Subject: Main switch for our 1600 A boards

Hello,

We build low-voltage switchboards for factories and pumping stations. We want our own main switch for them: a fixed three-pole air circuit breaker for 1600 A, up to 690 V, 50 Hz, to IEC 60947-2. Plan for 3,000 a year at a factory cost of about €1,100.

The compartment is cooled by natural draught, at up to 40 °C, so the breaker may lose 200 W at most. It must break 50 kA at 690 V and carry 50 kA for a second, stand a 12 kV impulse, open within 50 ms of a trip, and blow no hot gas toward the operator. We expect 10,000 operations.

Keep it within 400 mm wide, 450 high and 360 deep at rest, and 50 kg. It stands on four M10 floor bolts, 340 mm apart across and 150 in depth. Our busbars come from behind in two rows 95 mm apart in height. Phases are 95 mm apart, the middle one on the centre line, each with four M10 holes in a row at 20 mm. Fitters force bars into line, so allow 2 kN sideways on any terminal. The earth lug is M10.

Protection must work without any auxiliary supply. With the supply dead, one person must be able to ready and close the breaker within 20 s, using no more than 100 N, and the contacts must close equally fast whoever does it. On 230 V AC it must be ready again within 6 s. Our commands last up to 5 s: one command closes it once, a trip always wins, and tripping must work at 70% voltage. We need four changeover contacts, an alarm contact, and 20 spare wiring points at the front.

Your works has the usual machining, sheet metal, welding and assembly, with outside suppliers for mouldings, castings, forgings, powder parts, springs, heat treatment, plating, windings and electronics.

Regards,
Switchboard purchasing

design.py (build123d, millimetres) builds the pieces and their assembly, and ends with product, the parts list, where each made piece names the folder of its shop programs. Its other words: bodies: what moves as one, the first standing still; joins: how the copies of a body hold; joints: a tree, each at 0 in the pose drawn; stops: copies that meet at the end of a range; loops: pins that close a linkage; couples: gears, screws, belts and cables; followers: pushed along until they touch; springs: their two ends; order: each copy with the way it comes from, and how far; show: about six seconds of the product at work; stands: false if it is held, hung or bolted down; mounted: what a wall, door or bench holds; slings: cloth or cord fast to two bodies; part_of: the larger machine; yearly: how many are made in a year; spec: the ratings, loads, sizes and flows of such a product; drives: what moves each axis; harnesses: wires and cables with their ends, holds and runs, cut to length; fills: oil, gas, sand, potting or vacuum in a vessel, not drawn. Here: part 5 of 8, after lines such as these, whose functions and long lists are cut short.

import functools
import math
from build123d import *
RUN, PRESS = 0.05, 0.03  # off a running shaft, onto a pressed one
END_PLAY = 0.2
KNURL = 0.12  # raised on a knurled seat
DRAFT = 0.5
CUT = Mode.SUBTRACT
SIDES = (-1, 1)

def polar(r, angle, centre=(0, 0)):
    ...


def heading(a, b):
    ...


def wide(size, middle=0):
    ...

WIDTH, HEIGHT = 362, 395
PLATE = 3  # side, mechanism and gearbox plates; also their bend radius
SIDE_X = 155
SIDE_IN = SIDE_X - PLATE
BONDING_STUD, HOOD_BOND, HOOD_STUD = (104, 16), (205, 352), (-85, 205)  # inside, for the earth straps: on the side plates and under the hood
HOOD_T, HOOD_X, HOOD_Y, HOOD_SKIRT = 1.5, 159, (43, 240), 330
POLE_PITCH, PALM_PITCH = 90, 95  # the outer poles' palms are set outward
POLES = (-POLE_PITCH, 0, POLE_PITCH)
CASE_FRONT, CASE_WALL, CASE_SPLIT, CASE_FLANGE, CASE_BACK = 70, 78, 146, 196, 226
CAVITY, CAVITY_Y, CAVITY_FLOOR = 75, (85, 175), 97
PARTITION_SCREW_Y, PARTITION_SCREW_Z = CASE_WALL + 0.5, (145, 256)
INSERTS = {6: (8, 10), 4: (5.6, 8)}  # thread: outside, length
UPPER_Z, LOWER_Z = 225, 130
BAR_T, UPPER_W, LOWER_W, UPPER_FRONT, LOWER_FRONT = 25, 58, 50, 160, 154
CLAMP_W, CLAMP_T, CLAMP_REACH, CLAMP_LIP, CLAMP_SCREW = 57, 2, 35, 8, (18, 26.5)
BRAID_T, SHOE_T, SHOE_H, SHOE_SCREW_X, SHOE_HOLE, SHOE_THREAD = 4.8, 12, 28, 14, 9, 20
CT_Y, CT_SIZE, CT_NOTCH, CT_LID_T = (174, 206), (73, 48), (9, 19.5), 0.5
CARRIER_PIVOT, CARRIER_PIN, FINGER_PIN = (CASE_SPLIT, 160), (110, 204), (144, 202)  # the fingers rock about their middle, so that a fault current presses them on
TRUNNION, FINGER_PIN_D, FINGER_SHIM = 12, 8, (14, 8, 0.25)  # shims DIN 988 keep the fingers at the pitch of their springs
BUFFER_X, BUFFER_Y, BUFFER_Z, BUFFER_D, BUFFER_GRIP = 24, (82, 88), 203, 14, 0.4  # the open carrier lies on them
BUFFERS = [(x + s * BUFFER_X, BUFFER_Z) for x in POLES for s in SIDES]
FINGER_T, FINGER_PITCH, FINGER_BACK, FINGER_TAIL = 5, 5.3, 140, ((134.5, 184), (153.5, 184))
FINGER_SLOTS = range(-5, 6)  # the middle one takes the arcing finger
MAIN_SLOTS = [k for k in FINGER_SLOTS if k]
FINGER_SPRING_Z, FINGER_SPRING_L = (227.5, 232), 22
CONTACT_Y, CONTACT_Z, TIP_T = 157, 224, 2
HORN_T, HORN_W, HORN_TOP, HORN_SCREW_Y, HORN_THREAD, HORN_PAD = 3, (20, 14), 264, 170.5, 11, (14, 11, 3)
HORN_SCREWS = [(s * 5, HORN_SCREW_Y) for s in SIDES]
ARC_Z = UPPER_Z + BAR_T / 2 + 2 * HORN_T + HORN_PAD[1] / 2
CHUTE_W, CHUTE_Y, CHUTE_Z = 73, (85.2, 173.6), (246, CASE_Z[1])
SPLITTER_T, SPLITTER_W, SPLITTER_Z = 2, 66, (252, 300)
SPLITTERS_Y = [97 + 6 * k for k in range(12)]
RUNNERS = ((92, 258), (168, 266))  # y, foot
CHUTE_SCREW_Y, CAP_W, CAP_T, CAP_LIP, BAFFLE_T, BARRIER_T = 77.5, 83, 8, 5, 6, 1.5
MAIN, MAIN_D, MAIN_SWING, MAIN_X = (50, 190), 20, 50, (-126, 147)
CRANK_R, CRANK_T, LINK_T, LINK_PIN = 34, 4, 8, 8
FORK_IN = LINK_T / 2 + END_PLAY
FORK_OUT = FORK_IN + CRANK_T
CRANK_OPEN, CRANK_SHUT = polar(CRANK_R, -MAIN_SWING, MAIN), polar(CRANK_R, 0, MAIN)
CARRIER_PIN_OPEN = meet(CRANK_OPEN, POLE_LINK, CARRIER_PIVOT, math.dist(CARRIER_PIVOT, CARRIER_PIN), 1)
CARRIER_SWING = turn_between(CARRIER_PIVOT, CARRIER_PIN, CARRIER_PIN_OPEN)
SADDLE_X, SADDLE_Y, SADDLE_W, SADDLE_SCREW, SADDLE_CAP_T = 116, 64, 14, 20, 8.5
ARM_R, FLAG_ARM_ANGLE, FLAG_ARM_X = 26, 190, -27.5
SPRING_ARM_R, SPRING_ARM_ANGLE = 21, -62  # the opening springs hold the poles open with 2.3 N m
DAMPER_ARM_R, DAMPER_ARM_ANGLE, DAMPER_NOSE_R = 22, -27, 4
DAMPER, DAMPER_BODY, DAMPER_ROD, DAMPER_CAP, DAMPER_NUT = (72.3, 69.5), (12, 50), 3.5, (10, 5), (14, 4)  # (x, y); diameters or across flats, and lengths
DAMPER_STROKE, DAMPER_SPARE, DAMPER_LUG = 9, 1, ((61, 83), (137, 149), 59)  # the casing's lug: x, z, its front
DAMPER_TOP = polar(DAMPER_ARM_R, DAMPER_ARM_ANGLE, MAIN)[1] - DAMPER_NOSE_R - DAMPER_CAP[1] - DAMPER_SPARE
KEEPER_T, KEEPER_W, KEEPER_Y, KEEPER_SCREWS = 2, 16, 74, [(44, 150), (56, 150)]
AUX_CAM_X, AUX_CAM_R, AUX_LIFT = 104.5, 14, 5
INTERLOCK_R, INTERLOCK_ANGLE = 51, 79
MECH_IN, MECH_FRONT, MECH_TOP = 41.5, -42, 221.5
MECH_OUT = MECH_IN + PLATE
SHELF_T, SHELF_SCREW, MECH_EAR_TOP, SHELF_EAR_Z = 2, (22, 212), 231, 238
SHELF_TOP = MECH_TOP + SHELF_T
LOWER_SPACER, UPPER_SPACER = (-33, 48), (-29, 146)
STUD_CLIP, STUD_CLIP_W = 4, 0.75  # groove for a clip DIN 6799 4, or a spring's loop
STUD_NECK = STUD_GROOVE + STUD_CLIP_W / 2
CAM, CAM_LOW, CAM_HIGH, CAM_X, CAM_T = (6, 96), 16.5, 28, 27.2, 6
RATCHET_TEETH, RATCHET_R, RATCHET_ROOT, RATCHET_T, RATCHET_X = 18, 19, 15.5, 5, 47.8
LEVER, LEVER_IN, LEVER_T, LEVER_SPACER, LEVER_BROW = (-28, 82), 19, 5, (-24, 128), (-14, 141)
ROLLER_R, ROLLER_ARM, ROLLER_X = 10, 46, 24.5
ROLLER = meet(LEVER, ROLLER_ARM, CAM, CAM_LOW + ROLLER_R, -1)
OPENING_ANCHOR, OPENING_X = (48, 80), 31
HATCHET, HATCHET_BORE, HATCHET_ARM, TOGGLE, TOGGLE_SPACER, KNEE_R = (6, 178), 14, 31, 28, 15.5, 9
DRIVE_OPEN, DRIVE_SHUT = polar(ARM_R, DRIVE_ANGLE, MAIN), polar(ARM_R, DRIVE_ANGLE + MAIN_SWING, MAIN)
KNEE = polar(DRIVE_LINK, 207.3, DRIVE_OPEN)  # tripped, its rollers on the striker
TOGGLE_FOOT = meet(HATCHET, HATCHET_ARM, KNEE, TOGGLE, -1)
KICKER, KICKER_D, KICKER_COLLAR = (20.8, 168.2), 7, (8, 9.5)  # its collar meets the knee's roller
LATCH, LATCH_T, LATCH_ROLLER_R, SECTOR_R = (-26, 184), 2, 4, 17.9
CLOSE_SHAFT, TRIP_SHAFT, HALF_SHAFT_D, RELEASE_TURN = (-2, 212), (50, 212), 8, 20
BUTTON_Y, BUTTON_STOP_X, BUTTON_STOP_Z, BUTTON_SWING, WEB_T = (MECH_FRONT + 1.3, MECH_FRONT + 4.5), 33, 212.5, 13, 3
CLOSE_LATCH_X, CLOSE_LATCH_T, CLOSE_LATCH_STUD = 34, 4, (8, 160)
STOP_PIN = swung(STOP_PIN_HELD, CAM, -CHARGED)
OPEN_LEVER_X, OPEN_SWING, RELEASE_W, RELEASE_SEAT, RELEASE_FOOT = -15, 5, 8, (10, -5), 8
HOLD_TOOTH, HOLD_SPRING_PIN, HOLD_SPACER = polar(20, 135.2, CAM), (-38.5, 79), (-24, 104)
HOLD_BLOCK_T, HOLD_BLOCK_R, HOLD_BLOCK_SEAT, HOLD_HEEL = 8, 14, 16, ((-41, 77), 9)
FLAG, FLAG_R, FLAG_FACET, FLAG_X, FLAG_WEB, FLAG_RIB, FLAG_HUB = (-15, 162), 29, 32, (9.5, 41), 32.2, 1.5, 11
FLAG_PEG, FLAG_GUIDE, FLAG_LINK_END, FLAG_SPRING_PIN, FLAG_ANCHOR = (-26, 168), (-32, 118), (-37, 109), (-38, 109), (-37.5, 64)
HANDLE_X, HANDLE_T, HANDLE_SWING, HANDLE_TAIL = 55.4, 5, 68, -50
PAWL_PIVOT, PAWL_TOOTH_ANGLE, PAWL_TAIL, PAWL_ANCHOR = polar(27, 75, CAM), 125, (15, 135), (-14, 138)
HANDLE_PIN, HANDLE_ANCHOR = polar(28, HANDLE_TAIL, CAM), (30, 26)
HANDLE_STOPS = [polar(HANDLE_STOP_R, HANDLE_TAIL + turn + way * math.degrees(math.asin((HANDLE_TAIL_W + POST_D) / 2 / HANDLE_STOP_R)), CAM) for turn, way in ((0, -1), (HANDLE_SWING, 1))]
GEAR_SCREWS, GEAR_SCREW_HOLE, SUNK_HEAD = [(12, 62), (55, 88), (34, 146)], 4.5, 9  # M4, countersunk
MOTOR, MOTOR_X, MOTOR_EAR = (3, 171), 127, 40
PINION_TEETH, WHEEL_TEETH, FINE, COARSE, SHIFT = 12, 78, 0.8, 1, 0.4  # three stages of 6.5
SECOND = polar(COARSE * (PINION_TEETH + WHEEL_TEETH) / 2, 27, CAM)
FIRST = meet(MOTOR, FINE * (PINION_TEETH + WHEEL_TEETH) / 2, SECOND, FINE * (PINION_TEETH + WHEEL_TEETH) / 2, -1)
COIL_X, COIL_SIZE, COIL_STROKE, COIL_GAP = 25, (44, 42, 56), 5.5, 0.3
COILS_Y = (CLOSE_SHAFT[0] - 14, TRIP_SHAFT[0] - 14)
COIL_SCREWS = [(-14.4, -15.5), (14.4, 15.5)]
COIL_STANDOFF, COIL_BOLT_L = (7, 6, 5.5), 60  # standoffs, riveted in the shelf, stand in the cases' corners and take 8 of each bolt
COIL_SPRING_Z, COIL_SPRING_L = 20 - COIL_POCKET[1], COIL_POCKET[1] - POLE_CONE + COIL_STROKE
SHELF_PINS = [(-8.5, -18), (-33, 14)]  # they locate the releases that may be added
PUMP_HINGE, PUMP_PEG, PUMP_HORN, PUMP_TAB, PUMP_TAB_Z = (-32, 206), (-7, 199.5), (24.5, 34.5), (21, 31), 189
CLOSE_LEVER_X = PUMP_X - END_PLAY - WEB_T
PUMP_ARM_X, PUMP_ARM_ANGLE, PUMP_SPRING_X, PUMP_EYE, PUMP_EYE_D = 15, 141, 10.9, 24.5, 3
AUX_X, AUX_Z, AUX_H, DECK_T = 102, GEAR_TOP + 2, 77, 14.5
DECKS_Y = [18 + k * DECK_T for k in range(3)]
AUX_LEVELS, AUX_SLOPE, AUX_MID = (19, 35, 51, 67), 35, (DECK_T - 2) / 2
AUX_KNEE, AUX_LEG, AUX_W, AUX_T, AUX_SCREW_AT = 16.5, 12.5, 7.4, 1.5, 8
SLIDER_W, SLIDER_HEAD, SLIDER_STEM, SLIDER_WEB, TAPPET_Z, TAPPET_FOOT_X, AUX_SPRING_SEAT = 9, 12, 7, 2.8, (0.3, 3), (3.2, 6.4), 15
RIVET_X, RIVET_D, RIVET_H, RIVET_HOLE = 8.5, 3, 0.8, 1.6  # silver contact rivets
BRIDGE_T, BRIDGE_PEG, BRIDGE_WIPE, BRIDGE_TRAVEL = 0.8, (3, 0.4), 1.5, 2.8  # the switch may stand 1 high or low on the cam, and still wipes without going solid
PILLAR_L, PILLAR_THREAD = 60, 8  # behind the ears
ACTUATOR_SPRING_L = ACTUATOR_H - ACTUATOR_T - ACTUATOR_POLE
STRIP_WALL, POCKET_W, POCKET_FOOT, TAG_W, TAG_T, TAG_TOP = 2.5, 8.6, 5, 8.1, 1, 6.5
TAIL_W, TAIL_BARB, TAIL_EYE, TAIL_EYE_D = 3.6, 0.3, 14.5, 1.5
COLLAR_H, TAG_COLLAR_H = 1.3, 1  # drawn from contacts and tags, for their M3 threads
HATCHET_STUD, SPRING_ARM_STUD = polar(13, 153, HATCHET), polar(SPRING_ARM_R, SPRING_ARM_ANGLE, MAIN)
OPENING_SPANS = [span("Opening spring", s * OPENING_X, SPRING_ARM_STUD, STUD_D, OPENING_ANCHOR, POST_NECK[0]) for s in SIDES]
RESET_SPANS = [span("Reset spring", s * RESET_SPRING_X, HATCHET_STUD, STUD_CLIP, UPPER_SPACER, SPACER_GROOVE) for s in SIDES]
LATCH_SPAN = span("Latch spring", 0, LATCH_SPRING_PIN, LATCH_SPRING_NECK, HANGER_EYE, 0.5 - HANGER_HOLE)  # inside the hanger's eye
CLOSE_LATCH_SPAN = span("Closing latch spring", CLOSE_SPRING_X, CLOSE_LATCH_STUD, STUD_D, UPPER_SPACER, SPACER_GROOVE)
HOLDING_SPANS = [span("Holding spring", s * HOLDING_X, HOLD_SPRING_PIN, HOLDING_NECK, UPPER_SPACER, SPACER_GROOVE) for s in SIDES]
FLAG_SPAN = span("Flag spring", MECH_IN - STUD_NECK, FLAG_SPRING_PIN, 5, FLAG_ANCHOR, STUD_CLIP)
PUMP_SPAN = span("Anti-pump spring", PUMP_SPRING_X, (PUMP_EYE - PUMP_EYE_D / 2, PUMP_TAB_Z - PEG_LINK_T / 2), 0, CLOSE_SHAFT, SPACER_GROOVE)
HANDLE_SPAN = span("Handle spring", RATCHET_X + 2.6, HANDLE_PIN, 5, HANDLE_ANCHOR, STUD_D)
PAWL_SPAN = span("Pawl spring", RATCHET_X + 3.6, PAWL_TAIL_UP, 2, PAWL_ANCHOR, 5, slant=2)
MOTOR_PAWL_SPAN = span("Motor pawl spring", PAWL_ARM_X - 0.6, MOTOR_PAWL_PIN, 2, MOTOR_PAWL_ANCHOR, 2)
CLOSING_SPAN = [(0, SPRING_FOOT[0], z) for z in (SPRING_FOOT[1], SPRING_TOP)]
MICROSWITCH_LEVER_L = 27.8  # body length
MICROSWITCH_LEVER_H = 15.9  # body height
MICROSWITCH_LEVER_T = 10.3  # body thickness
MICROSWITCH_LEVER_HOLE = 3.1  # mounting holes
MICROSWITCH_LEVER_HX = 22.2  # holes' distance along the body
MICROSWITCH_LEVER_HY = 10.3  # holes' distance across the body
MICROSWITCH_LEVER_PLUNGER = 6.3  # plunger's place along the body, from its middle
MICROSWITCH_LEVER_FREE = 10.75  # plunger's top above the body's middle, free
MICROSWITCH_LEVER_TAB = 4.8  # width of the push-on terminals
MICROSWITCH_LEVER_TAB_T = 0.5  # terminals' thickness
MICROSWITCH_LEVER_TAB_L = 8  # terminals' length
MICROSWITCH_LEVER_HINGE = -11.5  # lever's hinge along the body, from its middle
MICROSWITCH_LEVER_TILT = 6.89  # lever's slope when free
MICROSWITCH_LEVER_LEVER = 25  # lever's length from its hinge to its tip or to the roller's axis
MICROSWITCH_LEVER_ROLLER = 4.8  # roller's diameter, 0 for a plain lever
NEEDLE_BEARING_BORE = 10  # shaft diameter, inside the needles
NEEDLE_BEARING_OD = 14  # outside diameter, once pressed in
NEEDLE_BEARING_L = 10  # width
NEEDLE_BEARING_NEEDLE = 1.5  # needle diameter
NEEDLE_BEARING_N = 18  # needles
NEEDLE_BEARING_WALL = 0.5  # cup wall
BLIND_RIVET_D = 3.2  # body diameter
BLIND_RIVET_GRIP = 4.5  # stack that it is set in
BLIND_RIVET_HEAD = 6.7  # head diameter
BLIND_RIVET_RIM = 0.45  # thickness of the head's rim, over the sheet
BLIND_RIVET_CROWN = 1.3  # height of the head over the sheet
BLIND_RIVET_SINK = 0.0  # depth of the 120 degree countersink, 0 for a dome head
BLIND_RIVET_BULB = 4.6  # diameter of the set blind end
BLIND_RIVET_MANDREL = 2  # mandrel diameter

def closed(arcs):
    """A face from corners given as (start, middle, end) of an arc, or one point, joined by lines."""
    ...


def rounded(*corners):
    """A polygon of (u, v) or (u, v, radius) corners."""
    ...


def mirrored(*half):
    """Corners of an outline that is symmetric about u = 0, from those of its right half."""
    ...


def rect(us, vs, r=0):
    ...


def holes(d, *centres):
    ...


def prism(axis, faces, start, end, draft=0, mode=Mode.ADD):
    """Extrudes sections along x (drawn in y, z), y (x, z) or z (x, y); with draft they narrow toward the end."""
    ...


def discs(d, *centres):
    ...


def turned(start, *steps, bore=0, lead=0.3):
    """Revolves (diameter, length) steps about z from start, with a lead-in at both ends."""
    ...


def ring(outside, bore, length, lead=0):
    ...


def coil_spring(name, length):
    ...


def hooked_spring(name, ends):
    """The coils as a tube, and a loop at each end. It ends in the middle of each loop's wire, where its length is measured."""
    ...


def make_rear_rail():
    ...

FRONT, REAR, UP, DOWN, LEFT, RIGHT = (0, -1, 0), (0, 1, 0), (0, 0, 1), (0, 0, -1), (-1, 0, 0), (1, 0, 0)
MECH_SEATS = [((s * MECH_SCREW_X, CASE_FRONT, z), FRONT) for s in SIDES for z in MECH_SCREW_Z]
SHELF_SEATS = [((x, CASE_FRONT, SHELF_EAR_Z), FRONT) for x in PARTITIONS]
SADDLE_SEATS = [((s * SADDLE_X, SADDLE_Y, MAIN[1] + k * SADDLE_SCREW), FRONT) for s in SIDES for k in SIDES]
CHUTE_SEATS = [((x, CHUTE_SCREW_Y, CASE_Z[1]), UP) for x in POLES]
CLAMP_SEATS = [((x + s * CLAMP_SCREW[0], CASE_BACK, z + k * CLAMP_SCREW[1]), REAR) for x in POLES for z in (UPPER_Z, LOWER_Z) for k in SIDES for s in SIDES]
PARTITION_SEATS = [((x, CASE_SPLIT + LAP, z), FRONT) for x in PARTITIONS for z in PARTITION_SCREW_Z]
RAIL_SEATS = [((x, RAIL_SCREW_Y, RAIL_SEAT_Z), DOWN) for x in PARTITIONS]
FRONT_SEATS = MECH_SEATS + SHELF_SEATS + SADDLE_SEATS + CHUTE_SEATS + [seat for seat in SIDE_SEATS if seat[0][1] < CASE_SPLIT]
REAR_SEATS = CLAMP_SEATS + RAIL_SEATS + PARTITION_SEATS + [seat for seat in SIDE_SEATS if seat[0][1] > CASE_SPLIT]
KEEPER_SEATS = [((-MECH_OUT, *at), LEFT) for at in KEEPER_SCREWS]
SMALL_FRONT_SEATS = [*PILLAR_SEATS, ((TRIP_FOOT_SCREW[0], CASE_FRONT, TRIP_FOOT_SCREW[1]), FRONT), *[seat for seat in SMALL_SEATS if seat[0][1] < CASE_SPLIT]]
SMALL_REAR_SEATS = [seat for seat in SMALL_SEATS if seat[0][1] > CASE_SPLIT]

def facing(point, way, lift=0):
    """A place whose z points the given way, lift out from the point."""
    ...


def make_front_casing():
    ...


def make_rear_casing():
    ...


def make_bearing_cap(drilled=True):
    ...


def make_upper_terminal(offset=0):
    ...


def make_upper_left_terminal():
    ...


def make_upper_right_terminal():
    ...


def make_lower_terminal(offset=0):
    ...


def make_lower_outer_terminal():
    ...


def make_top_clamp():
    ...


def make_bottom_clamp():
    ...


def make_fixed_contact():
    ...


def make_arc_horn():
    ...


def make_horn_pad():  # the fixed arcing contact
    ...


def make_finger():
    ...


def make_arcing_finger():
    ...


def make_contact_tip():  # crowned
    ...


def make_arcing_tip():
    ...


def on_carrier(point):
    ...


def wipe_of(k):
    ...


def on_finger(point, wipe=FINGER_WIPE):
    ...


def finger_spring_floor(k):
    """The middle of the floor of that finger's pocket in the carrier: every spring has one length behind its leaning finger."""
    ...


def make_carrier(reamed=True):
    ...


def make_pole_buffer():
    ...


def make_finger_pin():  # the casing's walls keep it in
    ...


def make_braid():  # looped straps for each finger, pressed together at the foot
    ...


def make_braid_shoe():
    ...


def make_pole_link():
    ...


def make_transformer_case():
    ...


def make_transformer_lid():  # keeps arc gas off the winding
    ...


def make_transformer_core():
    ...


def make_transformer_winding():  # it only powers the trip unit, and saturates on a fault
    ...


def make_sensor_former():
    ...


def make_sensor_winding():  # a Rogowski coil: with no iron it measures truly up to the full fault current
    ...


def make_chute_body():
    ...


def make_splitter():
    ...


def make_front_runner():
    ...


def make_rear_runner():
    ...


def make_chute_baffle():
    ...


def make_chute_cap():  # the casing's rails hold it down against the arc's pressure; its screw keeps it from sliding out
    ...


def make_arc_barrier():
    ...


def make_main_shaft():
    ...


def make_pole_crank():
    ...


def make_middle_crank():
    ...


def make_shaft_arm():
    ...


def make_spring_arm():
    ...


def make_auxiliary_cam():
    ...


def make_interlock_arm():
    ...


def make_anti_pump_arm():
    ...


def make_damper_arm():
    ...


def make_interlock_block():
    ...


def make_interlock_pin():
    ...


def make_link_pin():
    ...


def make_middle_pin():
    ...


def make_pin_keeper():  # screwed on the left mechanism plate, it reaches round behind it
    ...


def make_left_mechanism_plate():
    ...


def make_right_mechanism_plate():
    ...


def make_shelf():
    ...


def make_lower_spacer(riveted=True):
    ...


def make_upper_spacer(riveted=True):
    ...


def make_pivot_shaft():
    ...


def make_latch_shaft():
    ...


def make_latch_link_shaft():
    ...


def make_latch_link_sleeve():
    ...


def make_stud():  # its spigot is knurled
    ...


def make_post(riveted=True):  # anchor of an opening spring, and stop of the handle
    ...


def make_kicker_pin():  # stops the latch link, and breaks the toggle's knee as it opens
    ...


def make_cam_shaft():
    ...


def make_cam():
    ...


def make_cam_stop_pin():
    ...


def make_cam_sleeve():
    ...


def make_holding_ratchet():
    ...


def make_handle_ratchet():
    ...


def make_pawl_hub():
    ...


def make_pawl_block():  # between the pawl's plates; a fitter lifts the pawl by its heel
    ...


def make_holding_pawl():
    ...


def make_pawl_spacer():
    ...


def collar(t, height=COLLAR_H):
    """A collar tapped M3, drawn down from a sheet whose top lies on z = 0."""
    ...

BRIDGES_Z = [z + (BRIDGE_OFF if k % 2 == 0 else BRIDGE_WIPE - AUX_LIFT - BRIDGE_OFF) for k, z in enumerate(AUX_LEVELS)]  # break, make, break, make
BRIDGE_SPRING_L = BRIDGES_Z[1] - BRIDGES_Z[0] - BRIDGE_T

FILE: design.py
def make_strip_tag():
    foot, half, end = 0.05 - POCKET_FOOT, TAIL_W / 2, -TAIL_EYE - TAIL_W / 2
    barb = -POCKET_FOOT - STRIP_WALL - 0.2
    with BuildPart() as tag:
        with BuildSketch():
            add(rounded(*mirrored((half, end, 1.5), (half, barb - 2), (half + TAIL_BARB, barb), (half, barb), (half, foot), (TAG_W / 2, foot, 0.5), (TAG_W / 2, TAG_TOP, 1))))
            holes(TAIL_EYE_D, (0, -TAIL_EYE))
        extrude(amount=TAG_T)
        with Locations((0, 0, TAG_T)):
            collar(TAG_T, TAG_COLLAR_H)
    return tag.part


# ================================================================ springs
def make_closing_spring():
    return coil_spring("Closing spring", math.dist(*CLOSING_SPAN))


def make_motor_pawl_spring():
    return hooked_spring("Motor pawl spring", MOTOR_PAWL_SPAN)


def make_anti_pump_spring():
    return hooked_spring("Anti-pump spring", PUMP_SPAN)


def make_opening_spring():
    return hooked_spring("Opening spring", OPENING_SPANS[0])


def make_finger_spring():
    return coil_spring("Finger spring", FINGER_SPRING_L)


def make_reset_spring():
    return hooked_spring("Reset spring", RESET_SPANS[0])


def make_latch_spring():
    return hooked_spring("Latch spring", LATCH_SPAN)


def make_closing_latch_spring():
    return hooked_spring("Closing latch spring", CLOSE_LATCH_SPAN)


def make_holding_spring():
    return hooked_spring("Holding spring", HOLDING_SPANS[0])


def make_flag_spring():
    return hooked_spring("Flag spring", FLAG_SPAN)


def make_release_spring():
    return coil_spring("Release spring", MECH_TOP - TRIP_SHAFT[1] - RELEASE_SEAT[1])


def make_handle_spring():
    return hooked_spring("Handle spring", HANDLE_SPAN)


def make_pawl_spring():
    return hooked_spring("Pawl spring", PAWL_SPAN)


def make_coil_spring():
    return coil_spring("Coil spring", COIL_SPRING_L)


def make_auxiliary_spring():
    return coil_spring("Auxiliary spring", AUX_SPRING_SEAT - TAPPET_Z[1])


def make_bridge_spring():
    return coil_spring("Bridge spring", BRIDGE_SPRING_L)


def make_actuator_spring():
    return coil_spring("Actuator spring", ACTUATOR_SPRING_L)


# ================================================================ standard parts
HEXAGONS = {3: (5.5, 2, 2.4), 4: (7, 2.8, 3.2), 5: (8, 3.5, 4.7), 6: (10, 4, 5.2), 8: (13, 5.3, 6.8), 10: (16, 6.4, 8.4)}  # across flats, head, nut
PAN_HEADS = {2.9: (5.5, 2.4), 3: (5.6, 2.4), 4: (8, 3.1), 5: (9.5, 3.7), 6: (12, 4.6)}
CAP_HEADS = {4: (7, 3), 6: (10, 5), 8: (13, 6)}  # outside, key
WELD_HEADS = {6: (14, 2), 10: (20, 3)}  # of weld studs: diameter, height
WASHERS = {3: (3.2, 7, 0.5), 4: (4.3, 9, 0.8), 5: (5.3, 10, 1), 6: (6.4, 12, 1.6), 8: (8.4, 16, 1.6), 10: (10.5, 20, 2), 12: (13, 24, 2.5)}
CLIPS = {4: (9, 0.7), 5: (11, 0.7), 7: (14, 0.9), 8: (16, 1), 9: (18.5, 1.1)}


def six_sides(across):
    return rounded(*[polar(across / math.sqrt(3), 60 * k) for k in range(6)])


def hexagon(across, height):
    prism("z", six_sides(across), 0, height)
    revolve(Plane.XZ * rounded((across / 2, height), (across, height), (across, height - across * 0.29)), Axis.Z, mode=CUT)


def hex_bolt(d, length):
    with BuildPart() as bolt:
        hexagon(*HEXAGONS[d][:2])
        prism("z", discs(d, (0, 0)), 0, -length)
    return bolt.part


def cross_recess(d, height):
    prism("z", [rect(wide(d), wide(d / 4)), rect(wide(d / 4), wide(d))], height, 0.4 * height, mode=CUT)


def cross_bolt(d, length):
    with BuildPart() as bolt:
        add(hex_bolt(d, length))
        cross_recess(d, HEXAGONS[d][1])
    return bolt.part


def nut(d):
    with BuildPart() as part:
        hexagon(*HEXAGONS[d][::2])
        Hole(d / 2)
    return part.part


def lock_nut(d, height):
    across, _, body = HEXAGONS[d]
    with BuildPart() as part:
        hexagon(across, body)
        prism("z", discs(across - 2, (0, 0)), body, height)
        Hole(d / 2)
    return part.part


def cap_screw(d, length):
    outside, key = CAP_HEADS[d]
    with BuildPart() as screw:
        turned(-length, (d, length), (outside, d), lead=0.5)
        prism("z", six_sides(key), d, 0.45 * d, mode=CUT)
    return screw.part


def sunk_screw(d, length, key=2.5):
    with BuildPart() as screw:
        revolve(Plane.XZ * rounded((0, -length), (d / 2, -length), (d / 2, (d - SUNK_HEAD) / 2), (SUNK_HEAD / 2, 0), (0, 0)), Axis.Z)
        prism("z", six_sides(key), 0, -0.4 * d, mode=CUT)
    return screw.part


def make_pillar():  # M4, male and female
    with BuildPart() as pillar:
        hexagon(HEXAGONS[4][0], PILLAR_L)
        prism("z", discs(4, (0, 0)), 0, -PILLAR_THREAD)
        prism("z", discs(4, (0, 0)), PILLAR_L, PILLAR_L - PILLAR_THREAD, mode=CUT)
    return pillar.part


def pan_screw(d, length):
    outside, height = PAN_HEADS[d]
    with BuildPart() as screw:
        revolve(Plane.XZ * rounded((0, -length), (d / 2, -length), (d / 2, 0), (outside / 2, 0), (outside / 2, height, 0.55 * height), (0, height)), Axis.Z)
        cross_recess(d, height)
    return screw.part


def make_terminal_screw():
    with BuildPart() as screw:
        with Locations((0, 0, 0.8)):
            add(pan_screw(3, 5))
        prism("z", rect(wide(6.6), wide(6.6), 0.6), 0, 0.8)
    return screw.part


def washer(d):
    bore, outside, t = WASHERS[d]
    return ring(outside, bore, t)


def spring_washer(bore, outside, t):
    with BuildPart() as part:
        turned(0, (outside, t), bore=bore, lead=0)
        prism("z", rect((0, outside), wide(0.6)), 0, t, mode=CUT)
    return part.part


def contact_rivet(grip):
    """As set: its domed head stands on z = 0, and its shank is headed over under the sheet."""
    r, shank = RIVET_D / 2, RIVET_HOLE / 2
    with BuildPart() as rivet:
        section = closed([*[[point] for point in ((0, -grip - 0.35), (1.15, -grip - 0.35), (1.15, -grip), (shank, -grip), (shank, 0), (r, 0))], [(r, RIVET_H - 0.2), (r / 2, RIVET_H - 0.05), (0.2, RIVET_H)], [(0, RIVET_H)]])
        revolve(Plane.XZ * section, Axis.Z)
    return rivet.part


def clip(groove):
    outside, t = CLIPS[groove]
    with BuildPart() as part:
        with BuildSketch():
            Circle(outside / 2)
            holes(groove, (0, 0))
            add(rect((0, outside), wide(0.8 * groove)), mode=CUT)
        extrude(amount=t)
    return part.part


def insert(d):
    outside, length = INSERTS[d]
    with BuildPart() as part:
        turned(-length, (outside, length), bore=d)
    return part.part


def flanged_bush(bore, outside, length, flange, t):
    with BuildPart() as bush:
        turned(t - length, (outside, length - t), (flange, t), bore=bore + 0.03)
        chamfer(bush.edges().filter_by(GeomType.CIRCLE).group_by(SortBy.RADIUS)[0], 0.3)
    return bush.part


def weld_stud(d, length):
    with BuildPart() as stud:
        turned(0, WELD_HEADS[d], (d, length), lead=0)
        chamfer(stud.edges().sort_by(Axis.Z)[-1], d / 10)
    return stud.part


def make_damper_body():  # its top lies on z = 0
    with BuildPart() as body:
        turned(-DAMPER_BODY[1], DAMPER_BODY, lead=0.5)
        prism("z", discs(DAMPER_ROD + RUN, (0, 0)), 0, -3 * DAMPER_STROKE - DAMPER_SPARE, mode=CUT)
    return body.part


def make_damper_rod():  # pressed in
    with BuildPart() as rod:
        turned(-3 * DAMPER_STROKE, (DAMPER_ROD, 3 * DAMPER_STROKE + DAMPER_SPARE), DAMPER_CAP)
    return rod.part


def make_damper_nut():
    with BuildPart() as part:
        hexagon(*DAMPER_NUT)
        Hole(DAMPER_BODY[0] / 2)
    return part.part


def make_coil_standoff():  # its serrated spigot is riveted flush under the shelf
    d, height, spigot = COIL_STANDOFF
    with BuildPart() as standoff:
        turned(-SHELF_T, (spigot + KNURL, SHELF_T), (d, height), bore=4, lead=0)
    return standoff.part


def make_bite_screw():
    with BuildPart() as screw:
        turned(-10, (3, 10), lead=0.4)
        prism("z", six_sides(1.5), 0, -2, mode=CUT)
    return screw.part


def make_clinch_nut():
    with BuildPart() as part:
        turned(-0.9, (6.4, 0.9), (8.7, 2), bore=5, lead=0)
    return part.part


def make_microswitch_lever_body():
    mid = MICROSWITCH_LEVER_T / 2
    with BuildPart() as body:
        with Locations((0, 0, mid)):
            Box(MICROSWITCH_LEVER_L, MICROSWITCH_LEVER_H, MICROSWITCH_LEVER_T)
        fillet(body.edges().filter_by(Axis.Z), 1)
        with Locations(*[(MICROSWITCH_LEVER_HINGE, MICROSWITCH_LEVER_H / 2 + 0.2, z) for z in (1.2, MICROSWITCH_LEVER_T - 1.2)]):
            Box(3, 2, 2.4)  # ears that hold the lever's pin
        with Locations((MICROSWITCH_LEVER_HINGE, MICROSWITCH_LEVER_H / 2 + 0.25, mid)):
            Cylinder(0.8, MICROSWITCH_LEVER_T - 2, mode=Mode.SUBTRACT)
        with Locations(*[(s * MICROSWITCH_LEVER_HX / 2, -s * MICROSWITCH_LEVER_HY / 2, mid) for s in (-1, 1)]):
            Cylinder(MICROSWITCH_LEVER_HOLE / 2, MICROSWITCH_LEVER_T, mode=Mode.SUBTRACT)
        with Locations((0, 0, MICROSWITCH_LEVER_T)):
            Box(14, 8, 0.5, mode=Mode.SUBTRACT)  # the sunk field for the ratings
        with Locations(Location((MICROSWITCH_LEVER_PLUNGER, MICROSWITCH_LEVER_H / 2, mid), (90, 0, 0))):
            Cylinder(2, 12, mode=Mode.SUBTRACT)
        with Locations((-9, -MICROSWITCH_LEVER_H / 2 - MICROSWITCH_LEVER_TAB_L / 2 + 0.5, mid)):
            Box(MICROSWITCH_LEVER_TAB_T, MICROSWITCH_LEVER_TAB_L + 1, MICROSWITCH_LEVER_TAB)  # common
        with Locations(*[(MICROSWITCH_LEVER_L / 2 + MICROSWITCH_LEVER_TAB_L / 2 - 0.5, y, mid) for y in (4.5, -1.5)]):
            Box(MICROSWITCH_LEVER_TAB_L + 1, MICROSWITCH_LEVER_TAB_T, MICROSWITCH_LEVER_TAB)  # normally closed, normally open
        with Locations(Location((-9, -MICROSWITCH_LEVER_H / 2 - MICROSWITCH_LEVER_TAB_L + 3, mid), (0, 90, 0))):
            Cylinder(0.8, 3, mode=Mode.SUBTRACT)
        with Locations(Location((MICROSWITCH_LEVER_L / 2 + MICROSWITCH_LEVER_TAB_L - 3, 1.5, mid), (90, 0, 0))):
            Cylinder(0.8, 9, mode=Mode.SUBTRACT)
    return body.part


def make_microswitch_lever_lever():
    hinge, mid = MICROSWITCH_LEVER_H / 2 + 0.25, MICROSWITCH_LEVER_T / 2
    with BuildPart() as lever:
        with Locations((MICROSWITCH_LEVER_HINGE, hinge, mid)):
            Cylinder(0.7, MICROSWITCH_LEVER_T - 2.2)  # the pin that it swings on
        with Locations(Location((MICROSWITCH_LEVER_HINGE, hinge, mid), (0, 0, MICROSWITCH_LEVER_TILT))):
            with Locations((MICROSWITCH_LEVER_LEVER / 2, 0.65, 0)):
                Box(MICROSWITCH_LEVER_LEVER, 0.5, 4.4)
            if MICROSWITCH_LEVER_ROLLER:
                with Locations(*[(MICROSWITCH_LEVER_LEVER, 0.4 + MICROSWITCH_LEVER_ROLLER / 4 + 0.5, z) for z in (-1.95, 1.95)]):
                    Box(3, MICROSWITCH_LEVER_ROLLER / 2 + 1, 0.5)  # cheeks
                with Locations((MICROSWITCH_LEVER_LEVER, 1.2 + MICROSWITCH_LEVER_ROLLER / 2, 0)):
                    Cylinder(MICROSWITCH_LEVER_ROLLER / 2, 3.2)  # the roller, which turns on its rivet
                    Cylinder(0.8, 5)
        with Locations(Location((MICROSWITCH_LEVER_PLUNGER, MICROSWITCH_LEVER_FREE + 0.1, mid), (90, 0, 0))):
            Cylinder(1.5, 4, align=(Align.CENTER, Align.CENTER, Align.MIN))  # the plunger, which goes down with the lever
    return lever.part


def make_needle_bearing_cup():
    with BuildPart() as cup:
        Cylinder(NEEDLE_BEARING_OD / 2, NEEDLE_BEARING_L)
        fillet(cup.edges().filter_by(GeomType.CIRCLE), 0.8 * NEEDLE_BEARING_WALL)  # drawn and rolled over
        Cylinder(NEEDLE_BEARING_OD / 2 - NEEDLE_BEARING_WALL, NEEDLE_BEARING_L - 2 * NEEDLE_BEARING_WALL, mode=Mode.SUBTRACT)
        Cylinder(NEEDLE_BEARING_BORE / 2 + 0.2 * NEEDLE_BEARING_NEEDLE, NEEDLE_BEARING_L, mode=Mode.SUBTRACT)  # the lips keep the cage in
    return Pos(0, 0, NEEDLE_BEARING_L / 2) * cup.part


def make_needle_bearing_needles():
    middle, room = (NEEDLE_BEARING_BORE + NEEDLE_BEARING_NEEDLE) / 2, NEEDLE_BEARING_L - 2 * NEEDLE_BEARING_WALL
    with BuildPart() as needles:
        Cylinder(middle + 0.25 * NEEDLE_BEARING_NEEDLE, room - 0.2)  # the cage
        Cylinder(middle - 0.2 * NEEDLE_BEARING_NEEDLE, room, mode=Mode.SUBTRACT)
        with PolarLocations(middle, NEEDLE_BEARING_N):
            Cylinder(NEEDLE_BEARING_NEEDLE / 2 - 0.01, room - 0.4 * NEEDLE_BEARING_NEEDLE - 0.6)
    return Pos(0, 0, NEEDLE_BEARING_L / 2) * needles.part


def make_blind_rivet_body():
    bore, back = BLIND_RIVET_MANDREL / 2, -BLIND_RIVET_GRIP
    with BuildPart() as body:
        with BuildSketch(Plane.XZ):
            with BuildLine():
                Polyline((BLIND_RIVET_HEAD / 2, BLIND_RIVET_RIM), (BLIND_RIVET_HEAD / 2, 0), (BLIND_RIVET_D / 2, -BLIND_RIVET_SINK), (BLIND_RIVET_D / 2, back))
                Spline((BLIND_RIVET_D / 2, back), (BLIND_RIVET_BULB / 2, back - 0.4 * BLIND_RIVET_D), (0.54 * BLIND_RIVET_D, back - BLIND_RIVET_D), tangents=((1, 0), (-0.2, -1)))  # swollen by the mandrel
                Polyline((0.54 * BLIND_RIVET_D, back - BLIND_RIVET_D), (bore, back - BLIND_RIVET_D), (bore, BLIND_RIVET_CROWN))
                ThreePointArc((bore, BLIND_RIVET_CROWN), (0.32 * BLIND_RIVET_HEAD, BLIND_RIVET_RIM + 0.72 * (BLIND_RIVET_CROWN - BLIND_RIVET_RIM)), (BLIND_RIVET_HEAD / 2, BLIND_RIVET_RIM))
            make_face()
        revolve(axis=Axis.Z)
    return body.part


def make_blind_rivet_mandrel():
    top, tail = 0.3 * BLIND_RIVET_CROWN, -BLIND_RIVET_GRIP - BLIND_RIVET_D
    with BuildPart() as mandrel:
        with Locations((0, 0, (top + tail) / 2)):
            Cylinder(BLIND_RIVET_MANDREL / 2, top - tail)  # broken off inside the head
        with Locations((0, 0, tail - 0.2 * BLIND_RIVET_D)):
            Cylinder(0.46 * BLIND_RIVET_D, 0.4 * BLIND_RIVET_D)
        fillet(mandrel.edges().group_by(Axis.Z)[0], 0.25 * BLIND_RIVET_D)
    return mandrel.part


# ================================================================ places
def side(x, at=(0, 0), angle=0):
    """For a piece drawn in (y, z) about its pivot, its thickness along +x."""
    return Pos(x, *at) * Plane.YZ.location * Rot(0, 0, angle)


def front(x, y, z):
    """For a piece drawn in (x, z), its thickness toward the front."""
    return Pos(x, y, z) * Plane.XZ.location


def stretched(a, b):
    return facing(a, Vector(b) - Vector(a))


def hooked(a, b):
    """For a spring whose loops lie round pins along x."""
    way = Vector(b) - Vector(a)
    return Plane(a, way.cross(Vector(RIGHT)), way).location


def meshed(a, teeth_a, phase, b, teeth_b):
    return heading(b, a) + (180 + (heading(a, b) - phase) * teeth_a) / teeth_b


def finger_place(x, k, at=FINGER_PIN):
    return side(x + k * FINGER_PITCH - FINGER_T / 2, on_finger(at, wipe_of(k)), CARRIER_SWING - wipe_of(k))


def finger_spring_span(x, k):
    y, z = finger_spring_floor(k)
    return [(x + k * FINGER_PITCH, *on_carrier((y + length, z))) for length in (0, FINGER_SPRING_L)]


SECOND_PHASE = meshed(CAM, WHEEL_TEETH, 0, SECOND, PINION_TEETH)
FIRST_PHASE = meshed(SECOND, WHEEL_TEETH, 0, FIRST, PINION_TEETH)
MOTOR_PHASE = meshed(FIRST, WHEEL_TEETH, 0, MOTOR, PINION_TEETH)
TERMINALS = [(x, z) for x in POLES for z in (UPPER_Z, LOWER_Z)]
GEAR_SEATS = [((SIDE_X, *at), RIGHT) for at in GEAR_SCREWS]

SHOE_SEATS = [((x + s * SHOE_SCREW_X, LOWER_FRONT - SHOE_T, LOWER_Z), FRONT) for x in POLES for s in SIDES]
HORN_SEATS = [Pos(x + dx, y, UPPER_Z + BAR_T / 2 + HORN_T) for x in POLES for dx, y in HORN_SCREWS]
BONDING_SEATS = [((-SIDE_IN, *BONDING_STUD), RIGHT), ((-SIDE_IN, *HOOD_BOND), RIGHT), ((SIDE_IN, *BONDING_STUD), LEFT), ((*HOOD_STUD, HEIGHT - HOOD_T), DOWN)]
COILS = [Pos(COIL_X, y, SHELF_TOP) for y in COILS_Y]
COIL_SEATS = [place * Pos(*at, COIL_SIZE[2]) for place in COILS for at in COIL_SCREWS]
AUX_CONTACTS = [Pos(AUX_X, y + AUX_MID, AUX_Z + z) * Rot(0, 0, turn) for y in DECKS_Y for z in AUX_LEVELS for turn in (180, 0)]
FIXED_RIVETS = [place * Pos(RIVET_X, 0, 0) * Rot(180 * (k // 2 % 2), 0, 0) * Pos(0, 0, AUX_T / 2) for k, place in enumerate(AUX_CONTACTS)]
BRIDGES = [Pos(AUX_X, y + AUX_MID, AUX_Z + z) * Rot(180 * (k % 2), 0, 0) for y in DECKS_Y for k, z in enumerate(BRIDGES_Z)]
BRIDGE_SPRINGS = [(AUX_X, y + AUX_MID, AUX_Z + z + BRIDGE_T / 2) for y in DECKS_Y for z in BRIDGES_Z[::2]]
RELEASE_SPRINGS = [(x, y + RELEASE_SEAT[0], z + RELEASE_SEAT[1]) for x, (y, z) in ((CLOSE_LEVER_X, CLOSE_SHAFT), (COIL_X, TRIP_SHAFT))]
PEGS = [facing((FLAG_WEB + WEB_T, *FLAG_PEG), LEFT), side(COIL_X - WEB_T / 2, PUMP_HINGE), facing((CLOSE_LEVER_X + WEB_T, *PUMP_PEG), LEFT)]
KNEE_HALF = FORK_OUT + 6 + END_PLAY
ARM_IN = MECH_IN - 0.3 - CRANK_T
LINK_PINS = [*[side(x, CARRIER_PIN_OPEN) for x in POLES], *[side(x, CRANK_OPEN, 90) * Rot(180 * (x < 0), 0, 0) for x in POLES[::2]], side(0, DRIVE_OPEN, 90), side(0, TOGGLE_FOOT, -20)]
STUD_CLIPS = [*[(s * (MECH_IN - STUD_NECK), FLAG, 180) for s in SIDES], *[(s * (ARM_IN - STUD_NECK), SPRING_ARM_STUD, 90) for s in SIDES],
              (MECH_OUT + STUD_NECK, HANDLE_ANCHOR, heading(HANDLE_ANCHOR, HANDLE_PIN)), (RATCHET_X - END_PLAY - STUD_CLIP_W / 2, PAWL_PIVOT, -90),
              (CLOSE_LATCH_X - STUD_NECK, CLOSE_LATCH_STUD, heading(CLOSE_LATCH_STUD, UPPER_SPACER))]  # middle, stud, the way that it opens
CAM_ROLLERS = [side(x, ROLLER) for x in (-ROLLER_X - 10, ROLLER_X)]


def each(part, places):
    return [place * part for place in places]


if __name__ == "__main__":
    stud, lock_washer, small_lock_washer = make_stud(), spring_washer(6.1, 11.8, 1.6), spring_washer(4.1, 7.6, 0.9)
    washer_4, washer_5, washer_6, washer_10 = washer(4), washer(5), washer(6), washer(10)
    terminal_screw, tapping_screw, screw_4x8, bolt_6x12, nut_5 = make_terminal_screw(), pan_screw(2.9, 6.5), pan_screw(4, 8), hex_bolt(6, 12), nut(5)
    assembly = Compound(children=[
        # pole casing
        Location() * make_rear_casing(),  # Rear casing-1
        Location() * make_front_casing(),  # Front casing-1
        *each(insert(6), [facing(*seat) for seat in REAR_SEATS + FRONT_SEATS]),  # Insert M6
        *each(insert(4), [facing(*seat) for seat in SMALL_REAR_SEATS + SMALL_FRONT_SEATS]),  # Insert M4
        *each(washer_6, [facing((x, PARTITION_SCREW_Y, z), FRONT) for (x, _, z), _ in PARTITION_SEATS]),  # Casing washer
        *each(cap_screw(6, 90), [facing((x, PARTITION_SCREW_Y, z), FRONT, 1.6) for (x, _, z), _ in PARTITION_SEATS]),  # Casing screw
        Location() * make_rear_rail(),  # Rear rail-1
        *each(bolt_6x12, [facing(*seat, PLATE) for seat in RAIL_SEATS]),  # Rail bolt
        # terminals and transformers
        Pos(-POLE_PITCH, 0, UPPER_Z) * make_upper_left_terminal(),  # Upper left terminal-1
        Pos(0, 0, UPPER_Z) * make_upper_terminal(),  # Upper terminal-1
        Pos(POLE_PITCH, 0, UPPER_Z) * make_upper_right_terminal(),  # Upper right terminal-1
        Pos(0, 0, LOWER_Z) * make_lower_terminal(),  # Lower terminal-1
        *each(make_lower_outer_terminal(), [Pos(x, 0, LOWER_Z) * Rot(0, 180 * (x < 0), 0) for x in POLES[::2]]),  # Lower outer terminal
        *each(make_top_clamp(), [Pos(x, CASE_BACK, z) for x, z in TERMINALS]),  # Top clamp
        *each(make_bottom_clamp(), [Pos(x, CASE_BACK, z) * Rot(0, 180, 0) for x, z in TERMINALS]),  # Bottom clamp
        *each(washer_6, [facing(*seat, CLAMP_T) for seat in CLAMP_SEATS]),  # Clamp washer
        *each(spring_washer(6.1, 9.9, 1.6), [facing(*seat, CLAMP_T + 1.6) for seat in CLAMP_SEATS]),  # Clamp lock washer
        *each(cap_screw(6, 16), [facing(*seat, CLAMP_T + 3.2) for seat in CLAMP_SEATS]),  # Clamp screw
        *each(make_fixed_contact(), [front(x, UPPER_FRONT, CONTACT_Z) for x in POLES]),  # Fixed contact
        *each(make_arc_horn(), [Pos(x, 0, 0) for x in POLES]),  # Arc horn
        *each(make_horn_pad(), [front(x, CONTACT_Y + HORN_PAD[2], ARC_Z) for x in POLES]),  # Horn pad
        *each(small_lock_washer, HORN_SEATS),  # Horn lock washer
        *each(pan_screw(4, 12), [place * Pos(0, 0, 0.9) for place in HORN_SEATS]),  # Horn screw
        *each(make_transformer_case(), [front(x, CT_Y[1], LOWER_Z) for x in POLES]),  # Transformer case
        *each(make_transformer_core(), [front(x, CT_Y[1], LOWER_Z) for x in POLES]),  # Transformer core
        *each(make_transformer_winding(), [front(x, CT_Y[1], LOWER_Z) for x in POLES]),  # Transformer winding
        *each(make_sensor_former(), [front(x, CT_Y[1], LOWER_Z) for x in POLES]),  # Sensor former
        *each(make_sensor_winding(), [front(x, CT_Y[1], LOWER_Z) for x in POLES]),  # Sensor winding
        *each(make_transformer_lid(), [front(x, CT_Y[0], LOWER_Z) for x in POLES]),  # Transformer lid
        # moving poles
        *each(make_carrier(), [Pos(x, *CARRIER_PIVOT) * Rot(CARRIER_SWING, 0, 0) for x in POLES]),  # Carrier
        *each(make_pole_buffer(), [front(x, BUFFER_Y[1], z) for x, z in BUFFERS]),  # Pole buffer
        *each(make_finger_pin(), [side(x - (CAVITY - 1.5) / 2, on_carrier(FINGER_PIN)) for x in POLES]),  # Finger pin
        *each(ring(*FINGER_SHIM), [side(x + (k + 0.5) * FINGER_PITCH - FINGER_SHIM[2] / 2, on_carrier(FINGER_PIN)) for x in POLES for k in FINGER_SLOTS[:-1]]),  # Finger shim
        *each(make_finger(), [finger_place(x, k) for x in POLES for k in MAIN_SLOTS]),  # Finger
        *each(make_contact_tip(), [finger_place(x, k, (CONTACT_Y, CONTACT_Z)) for x in POLES for k in MAIN_SLOTS]),  # Contact tip
        *each(make_arcing_finger(), [finger_place(x, 0) for x in POLES]),  # Arcing finger
        *each(make_arcing_tip(), [finger_place(x, 0, (CONTACT_Y, ARC_Z)) for x in POLES]),  # Arcing tip
        *each(make_finger_spring(), [stretched(*finger_spring_span(x, k)) for x in POLES for k in FINGER_SLOTS]),  # Finger spring
        *each(make_braid(), [Pos(x, 0, 0) for x in POLES]),  # Braid
        *each(make_braid_shoe(), [front(x, LOWER_FRONT, LOWER_Z) for x in POLES]),  # Braid shoe
        *each(ring(18, 8.4, 2), [facing(*seat) for seat in SHOE_SEATS]),  # Shoe washer
        *each(cap_screw(8, 30), [facing(*seat, 2) for seat in SHOE_SEATS]),  # Shoe screw
        *each(make_pole_link(), [side(x - LINK_T / 2, CRANK_OPEN, heading(CRANK_OPEN, CARRIER_PIN_OPEN)) for x in POLES]),  # Pole link
        *each(make_link_pin(), [place * Pos(0, 0, -FORK_OUT) for place in LINK_PINS]),  # Link pin
        *each(clip(7), [place * Pos(0, 0, FORK_OUT + 0.1) for place in LINK_PINS] + [side(KNEE_HALF + 0.1, KNEE, 90)]),  # Link clip
        side(-FORK_OUT, CRANK_OPEN) * make_middle_pin(),  # Middle pin-1
        Location() * make_pin_keeper(),  # Pin keeper-1
        *each(small_lock_washer, [facing(*seat, KEEPER_T) for seat in KEEPER_SEATS]),  # Keeper lock washer
        *each(pan_screw(4, 8), [facing(*seat, KEEPER_T + 0.9) for seat in KEEPER_SEATS]),  # Keeper screw
        # arc chutes
        *each(make_chute_body(), [Pos(x, 0, 0) for x in POLES]),  # Chute body
        *each(make_splitter(), [front(x, y + SPLITTER_T / 2, SPLITTER_Z[0]) for x in POLES for y in SPLITTERS_Y]),  # Splitter
        *each(make_front_runner(), [front(x, RUNNERS[0][0] + SPLITTER_T / 2, RUNNERS[0][1]) for x in POLES]),  # Front runner
        *each(make_rear_runner(), [front(x, RUNNERS[1][0] + SPLITTER_T / 2, RUNNERS[1][1]) for x in POLES]),  # Rear runner
        *each(make_chute_baffle(), [Pos(x, 0, SPLITTER_Z[1]) for x in POLES]),  # Chute baffle
        *each(make_chute_cap(), [Pos(x, 0, CHUTE_Z[1]) for x in POLES]),  # Chute cap
        *each(make_arc_barrier(), [front(x, CHUTE_Y[1] + BARRIER_T, CHUTE_Z[1]) * Rot(-DRAFT, 0, 0) * Pos(0, CHUTE_Z[0] - CHUTE_Z[1]) for x in POLES]),  # Arc barrier
        *each(washer_6, [facing(*seat, CAP_T) for seat in CHUTE_SEATS]),  # Chute washer
        *each(cap_screw(6, 16), [facing(*seat, CAP_T + 1.6) for seat in CHUTE_SEATS]),  # Chute screw
        # main shaft
        side(MAIN_X[0], MAIN) * make_main_shaft(),  # Main shaft-1
        *each(make_pole_crank(), [side(x + dx, MAIN, -MAIN_SWING) for x in POLES[::2] for dx in (-FORK_OUT, FORK_IN)]),  # Pole crank
        *each(make_middle_crank(), [side(dx, MAIN, -MAIN_SWING) for dx in (-FORK_OUT, FORK_IN)]),  # Middle crank
        *each(make_spring_arm(), [side(x, MAIN, SPRING_ARM_ANGLE) for x in (-ARM_IN - CRANK_T, ARM_IN)]),  # Spring arm
        side(FLAG_ARM_X, MAIN, FLAG_ARM_ANGLE) * make_shaft_arm(),  # Shaft arm-1
        side(DAMPER[0] - CRANK_T / 2, MAIN, DAMPER_ARM_ANGLE) * make_damper_arm(),  # Damper arm-1
        Pos(*DAMPER, DAMPER_TOP) * make_damper_body(),  # Damper body-1
        Pos(*DAMPER, DAMPER_TOP) * make_damper_rod(),  # Damper rod-1
        *each(make_damper_nut(), [facing((*DAMPER, z), way) for z, way in zip(DAMPER_LUG[1], (DOWN, UP))]),  # Damper nut
        side(PUMP_ARM_X, MAIN, PUMP_ARM_ANGLE) * make_anti_pump_arm(),  # Anti-pump arm-1
        side(AUX_CAM_X, MAIN, 90 - MAIN_SWING) * make_auxiliary_cam(),  # Auxiliary cam-1
        side(MAIN_X[1] - CRANK_T, MAIN, INTERLOCK_ANGLE) * make_interlock_arm(),  # Interlock arm-1
        side(MAIN_X[1] - CRANK_T, MAIN, INTERLOCK_ANGLE) * make_interlock_block(),  # Interlock block-1
        side(MAIN_X[1] + 2, polar(INTERLOCK_R, INTERLOCK_ANGLE, MAIN)) * make_interlock_pin(),  # Interlock pin-1
        *each(make_bearing_cap(), [side(s * SADDLE_X, MAIN) for s in SIDES]),  # Bearing cap
        *each(washer_6, [facing(*seat, SADDLE_CAP_T) for seat in SADDLE_SEATS]),  # Cap washer
        *each(cap_screw(6, 20), [facing(*seat, SADDLE_CAP_T + 1.6) for seat in SADDLE_SEATS]),  # Cap screw
        *each(make_opening_spring(), [hooked(*ends) for ends in OPENING_SPANS]),  # Opening spring
        # mechanism frame
        Location() * make_left_mechanism_plate(),  # Left mechanism plate-1
        Location() * make_right_mechanism_plate(),  # Right mechanism plate-1
        *each(bolt_6x12, [facing(*seat, PLATE) for seat in MECH_SEATS]),  # Mechanism bolt
        Pos(0, 0, MECH_TOP) * make_shelf(),  # Shelf-1
        *each(pan_screw(4, 6), [facing((s * MECH_OUT, *SHELF_SCREW), (s, 0, 0)) for s in SIDES]),  # Shelf screw
        *each(washer_6, [facing(*seat, SHELF_T) for seat in SHELF_SEATS]),  # Shelf washer
        *each(pan_screw(6, 12), [facing(*seat, SHELF_T + 1.6) for seat in SHELF_SEATS]),  # Shelf ear screw
        *each(ring(3, 0, 6, 0.3), [Pos(*at, MECH_TOP) for at in SHELF_PINS]),  # Shelf pin
        side(0, LOWER_SPACER) * make_lower_spacer(),  # Lower spacer-1
        facing((-MECH_OUT, *LOWER_SPACER), LEFT) * washer(8),  # Spacer washer-1
        facing((-MECH_OUT, *LOWER_SPACER), LEFT, 1.6) * hex_bolt(8, 16),  # Spacer bolt-1
        side(-MECH_IN, UPPER_SPACER) * make_upper_spacer(),  # Upper spacer-1
        facing((-MECH_OUT, *UPPER_SPACER), LEFT) * nut_5,  # Spacer nut-1
        side(0, LEVER) * make_pivot_shaft(),  # Pivot shaft-1
        side(0, LATCH) * make_latch_shaft(),  # Latch shaft-1
        side(0, HATCHET) * make_latch_link_shaft(),  # Latch link shaft-1
        side(-MECH_IN, HATCHET) * make_latch_link_sleeve(),  # Latch link sleeve-1
        *each(clip(9), [side(CLOSE_LATCH_X + CLOSE_LATCH_T + END_PLAY, HATCHET), side(HANDLE_X + HANDLE_T + END_PLAY, CAM, 90)]),  # Shaft clip
        facing((MECH_IN, *KICKER), LEFT) * make_kicker_pin(),  # Kicker pin-1
        side(MECH_OUT, KICKER) * nut(6),  # Kicker nut-1
        *each(make_post(), [facing((s * MECH_IN, *OPENING_ANCHOR), (s, 0, 0)) for s in SIDES] + [facing((MECH_OUT, *at), LEFT) for at in HANDLE_STOPS]),  # Post
        *each(stud, [facing((MECH_IN, *at), LEFT) for at in (FLAG, FLAG_GUIDE, FLAG_ANCHOR)] + [side(MECH_OUT, HANDLE_ANCHOR), side(-MECH_IN, FLAG)]),  # Stud
        side(LINK_T / 2, HATCHET_STUD) * stud,  # Stud-6
        facing((-LINK_T / 2, *HATCHET_STUD), LEFT) * stud,  # Stud-7
        facing((CLOSE_LATCH_X, *CLOSE_LATCH_STUD), LEFT) * stud,  # Stud-8
        *each(stud, [facing((s * ARM_IN, *SPRING_ARM_STUD), (-s, 0, 0)) for s in SIDES]),  # Stud
        facing((FLAG_ARM_X, *polar(ARM_R, FLAG_ARM_ANGLE, MAIN)), LEFT) * stud,  # Stud-11
        *each(clip(STUD_CLIP), [side(x - CLIPS[STUD_CLIP][1] / 2, at, way) for x, at, way in STUD_CLIPS]),  # Stud clip
        # cam shaft, ratchets and charging lever
        *each(flanged_bush(14, 20, 14, 26, 3), [facing((s * MECH_OUT, *CAM), (s, 0, 0)) for s in SIDES]),  # Cam bush
        side(0, CAM) * make_cam_shaft(),  # Cam shaft-1
        *each(make_cam(), [side(x, CAM) for x in (-CAM_X - CAM_T, CAM_X)]),  # Cam
        side(CAM_X + CAM_T, STOP_PIN) * make_cam_stop_pin(),  # Cam stop pin-1
        *each(make_cam_sleeve(), [side(x, CAM) for x in (-CAM_X, RATCHET_T / 2)]),  # Cam sleeve
        side(-RATCHET_T / 2, CAM) * make_holding_ratchet(),  # Holding ratchet-1
        side(RATCHET_X, CAM) * make_handle_ratchet(),  # Handle ratchet-1
        side(0, LEVER) * make_pawl_hub(),  # Pawl hub-1
        side(-HOLD_BLOCK_T / 2, LEVER) * make_pawl_block(),  # Pawl block-1
        *each(make_holding_pawl(), [side(x, LEVER) for x in (-FORK_IN - PLATE, FORK_IN)]),  # Holding pawl
        side(0, HOLD_SPACER) * make_pawl_spacer(),  # Pawl spacer-1
        side(-7, HOLD_TOOTH) * ring(4, 0, 14, 0.3),  # Pawl tooth-1
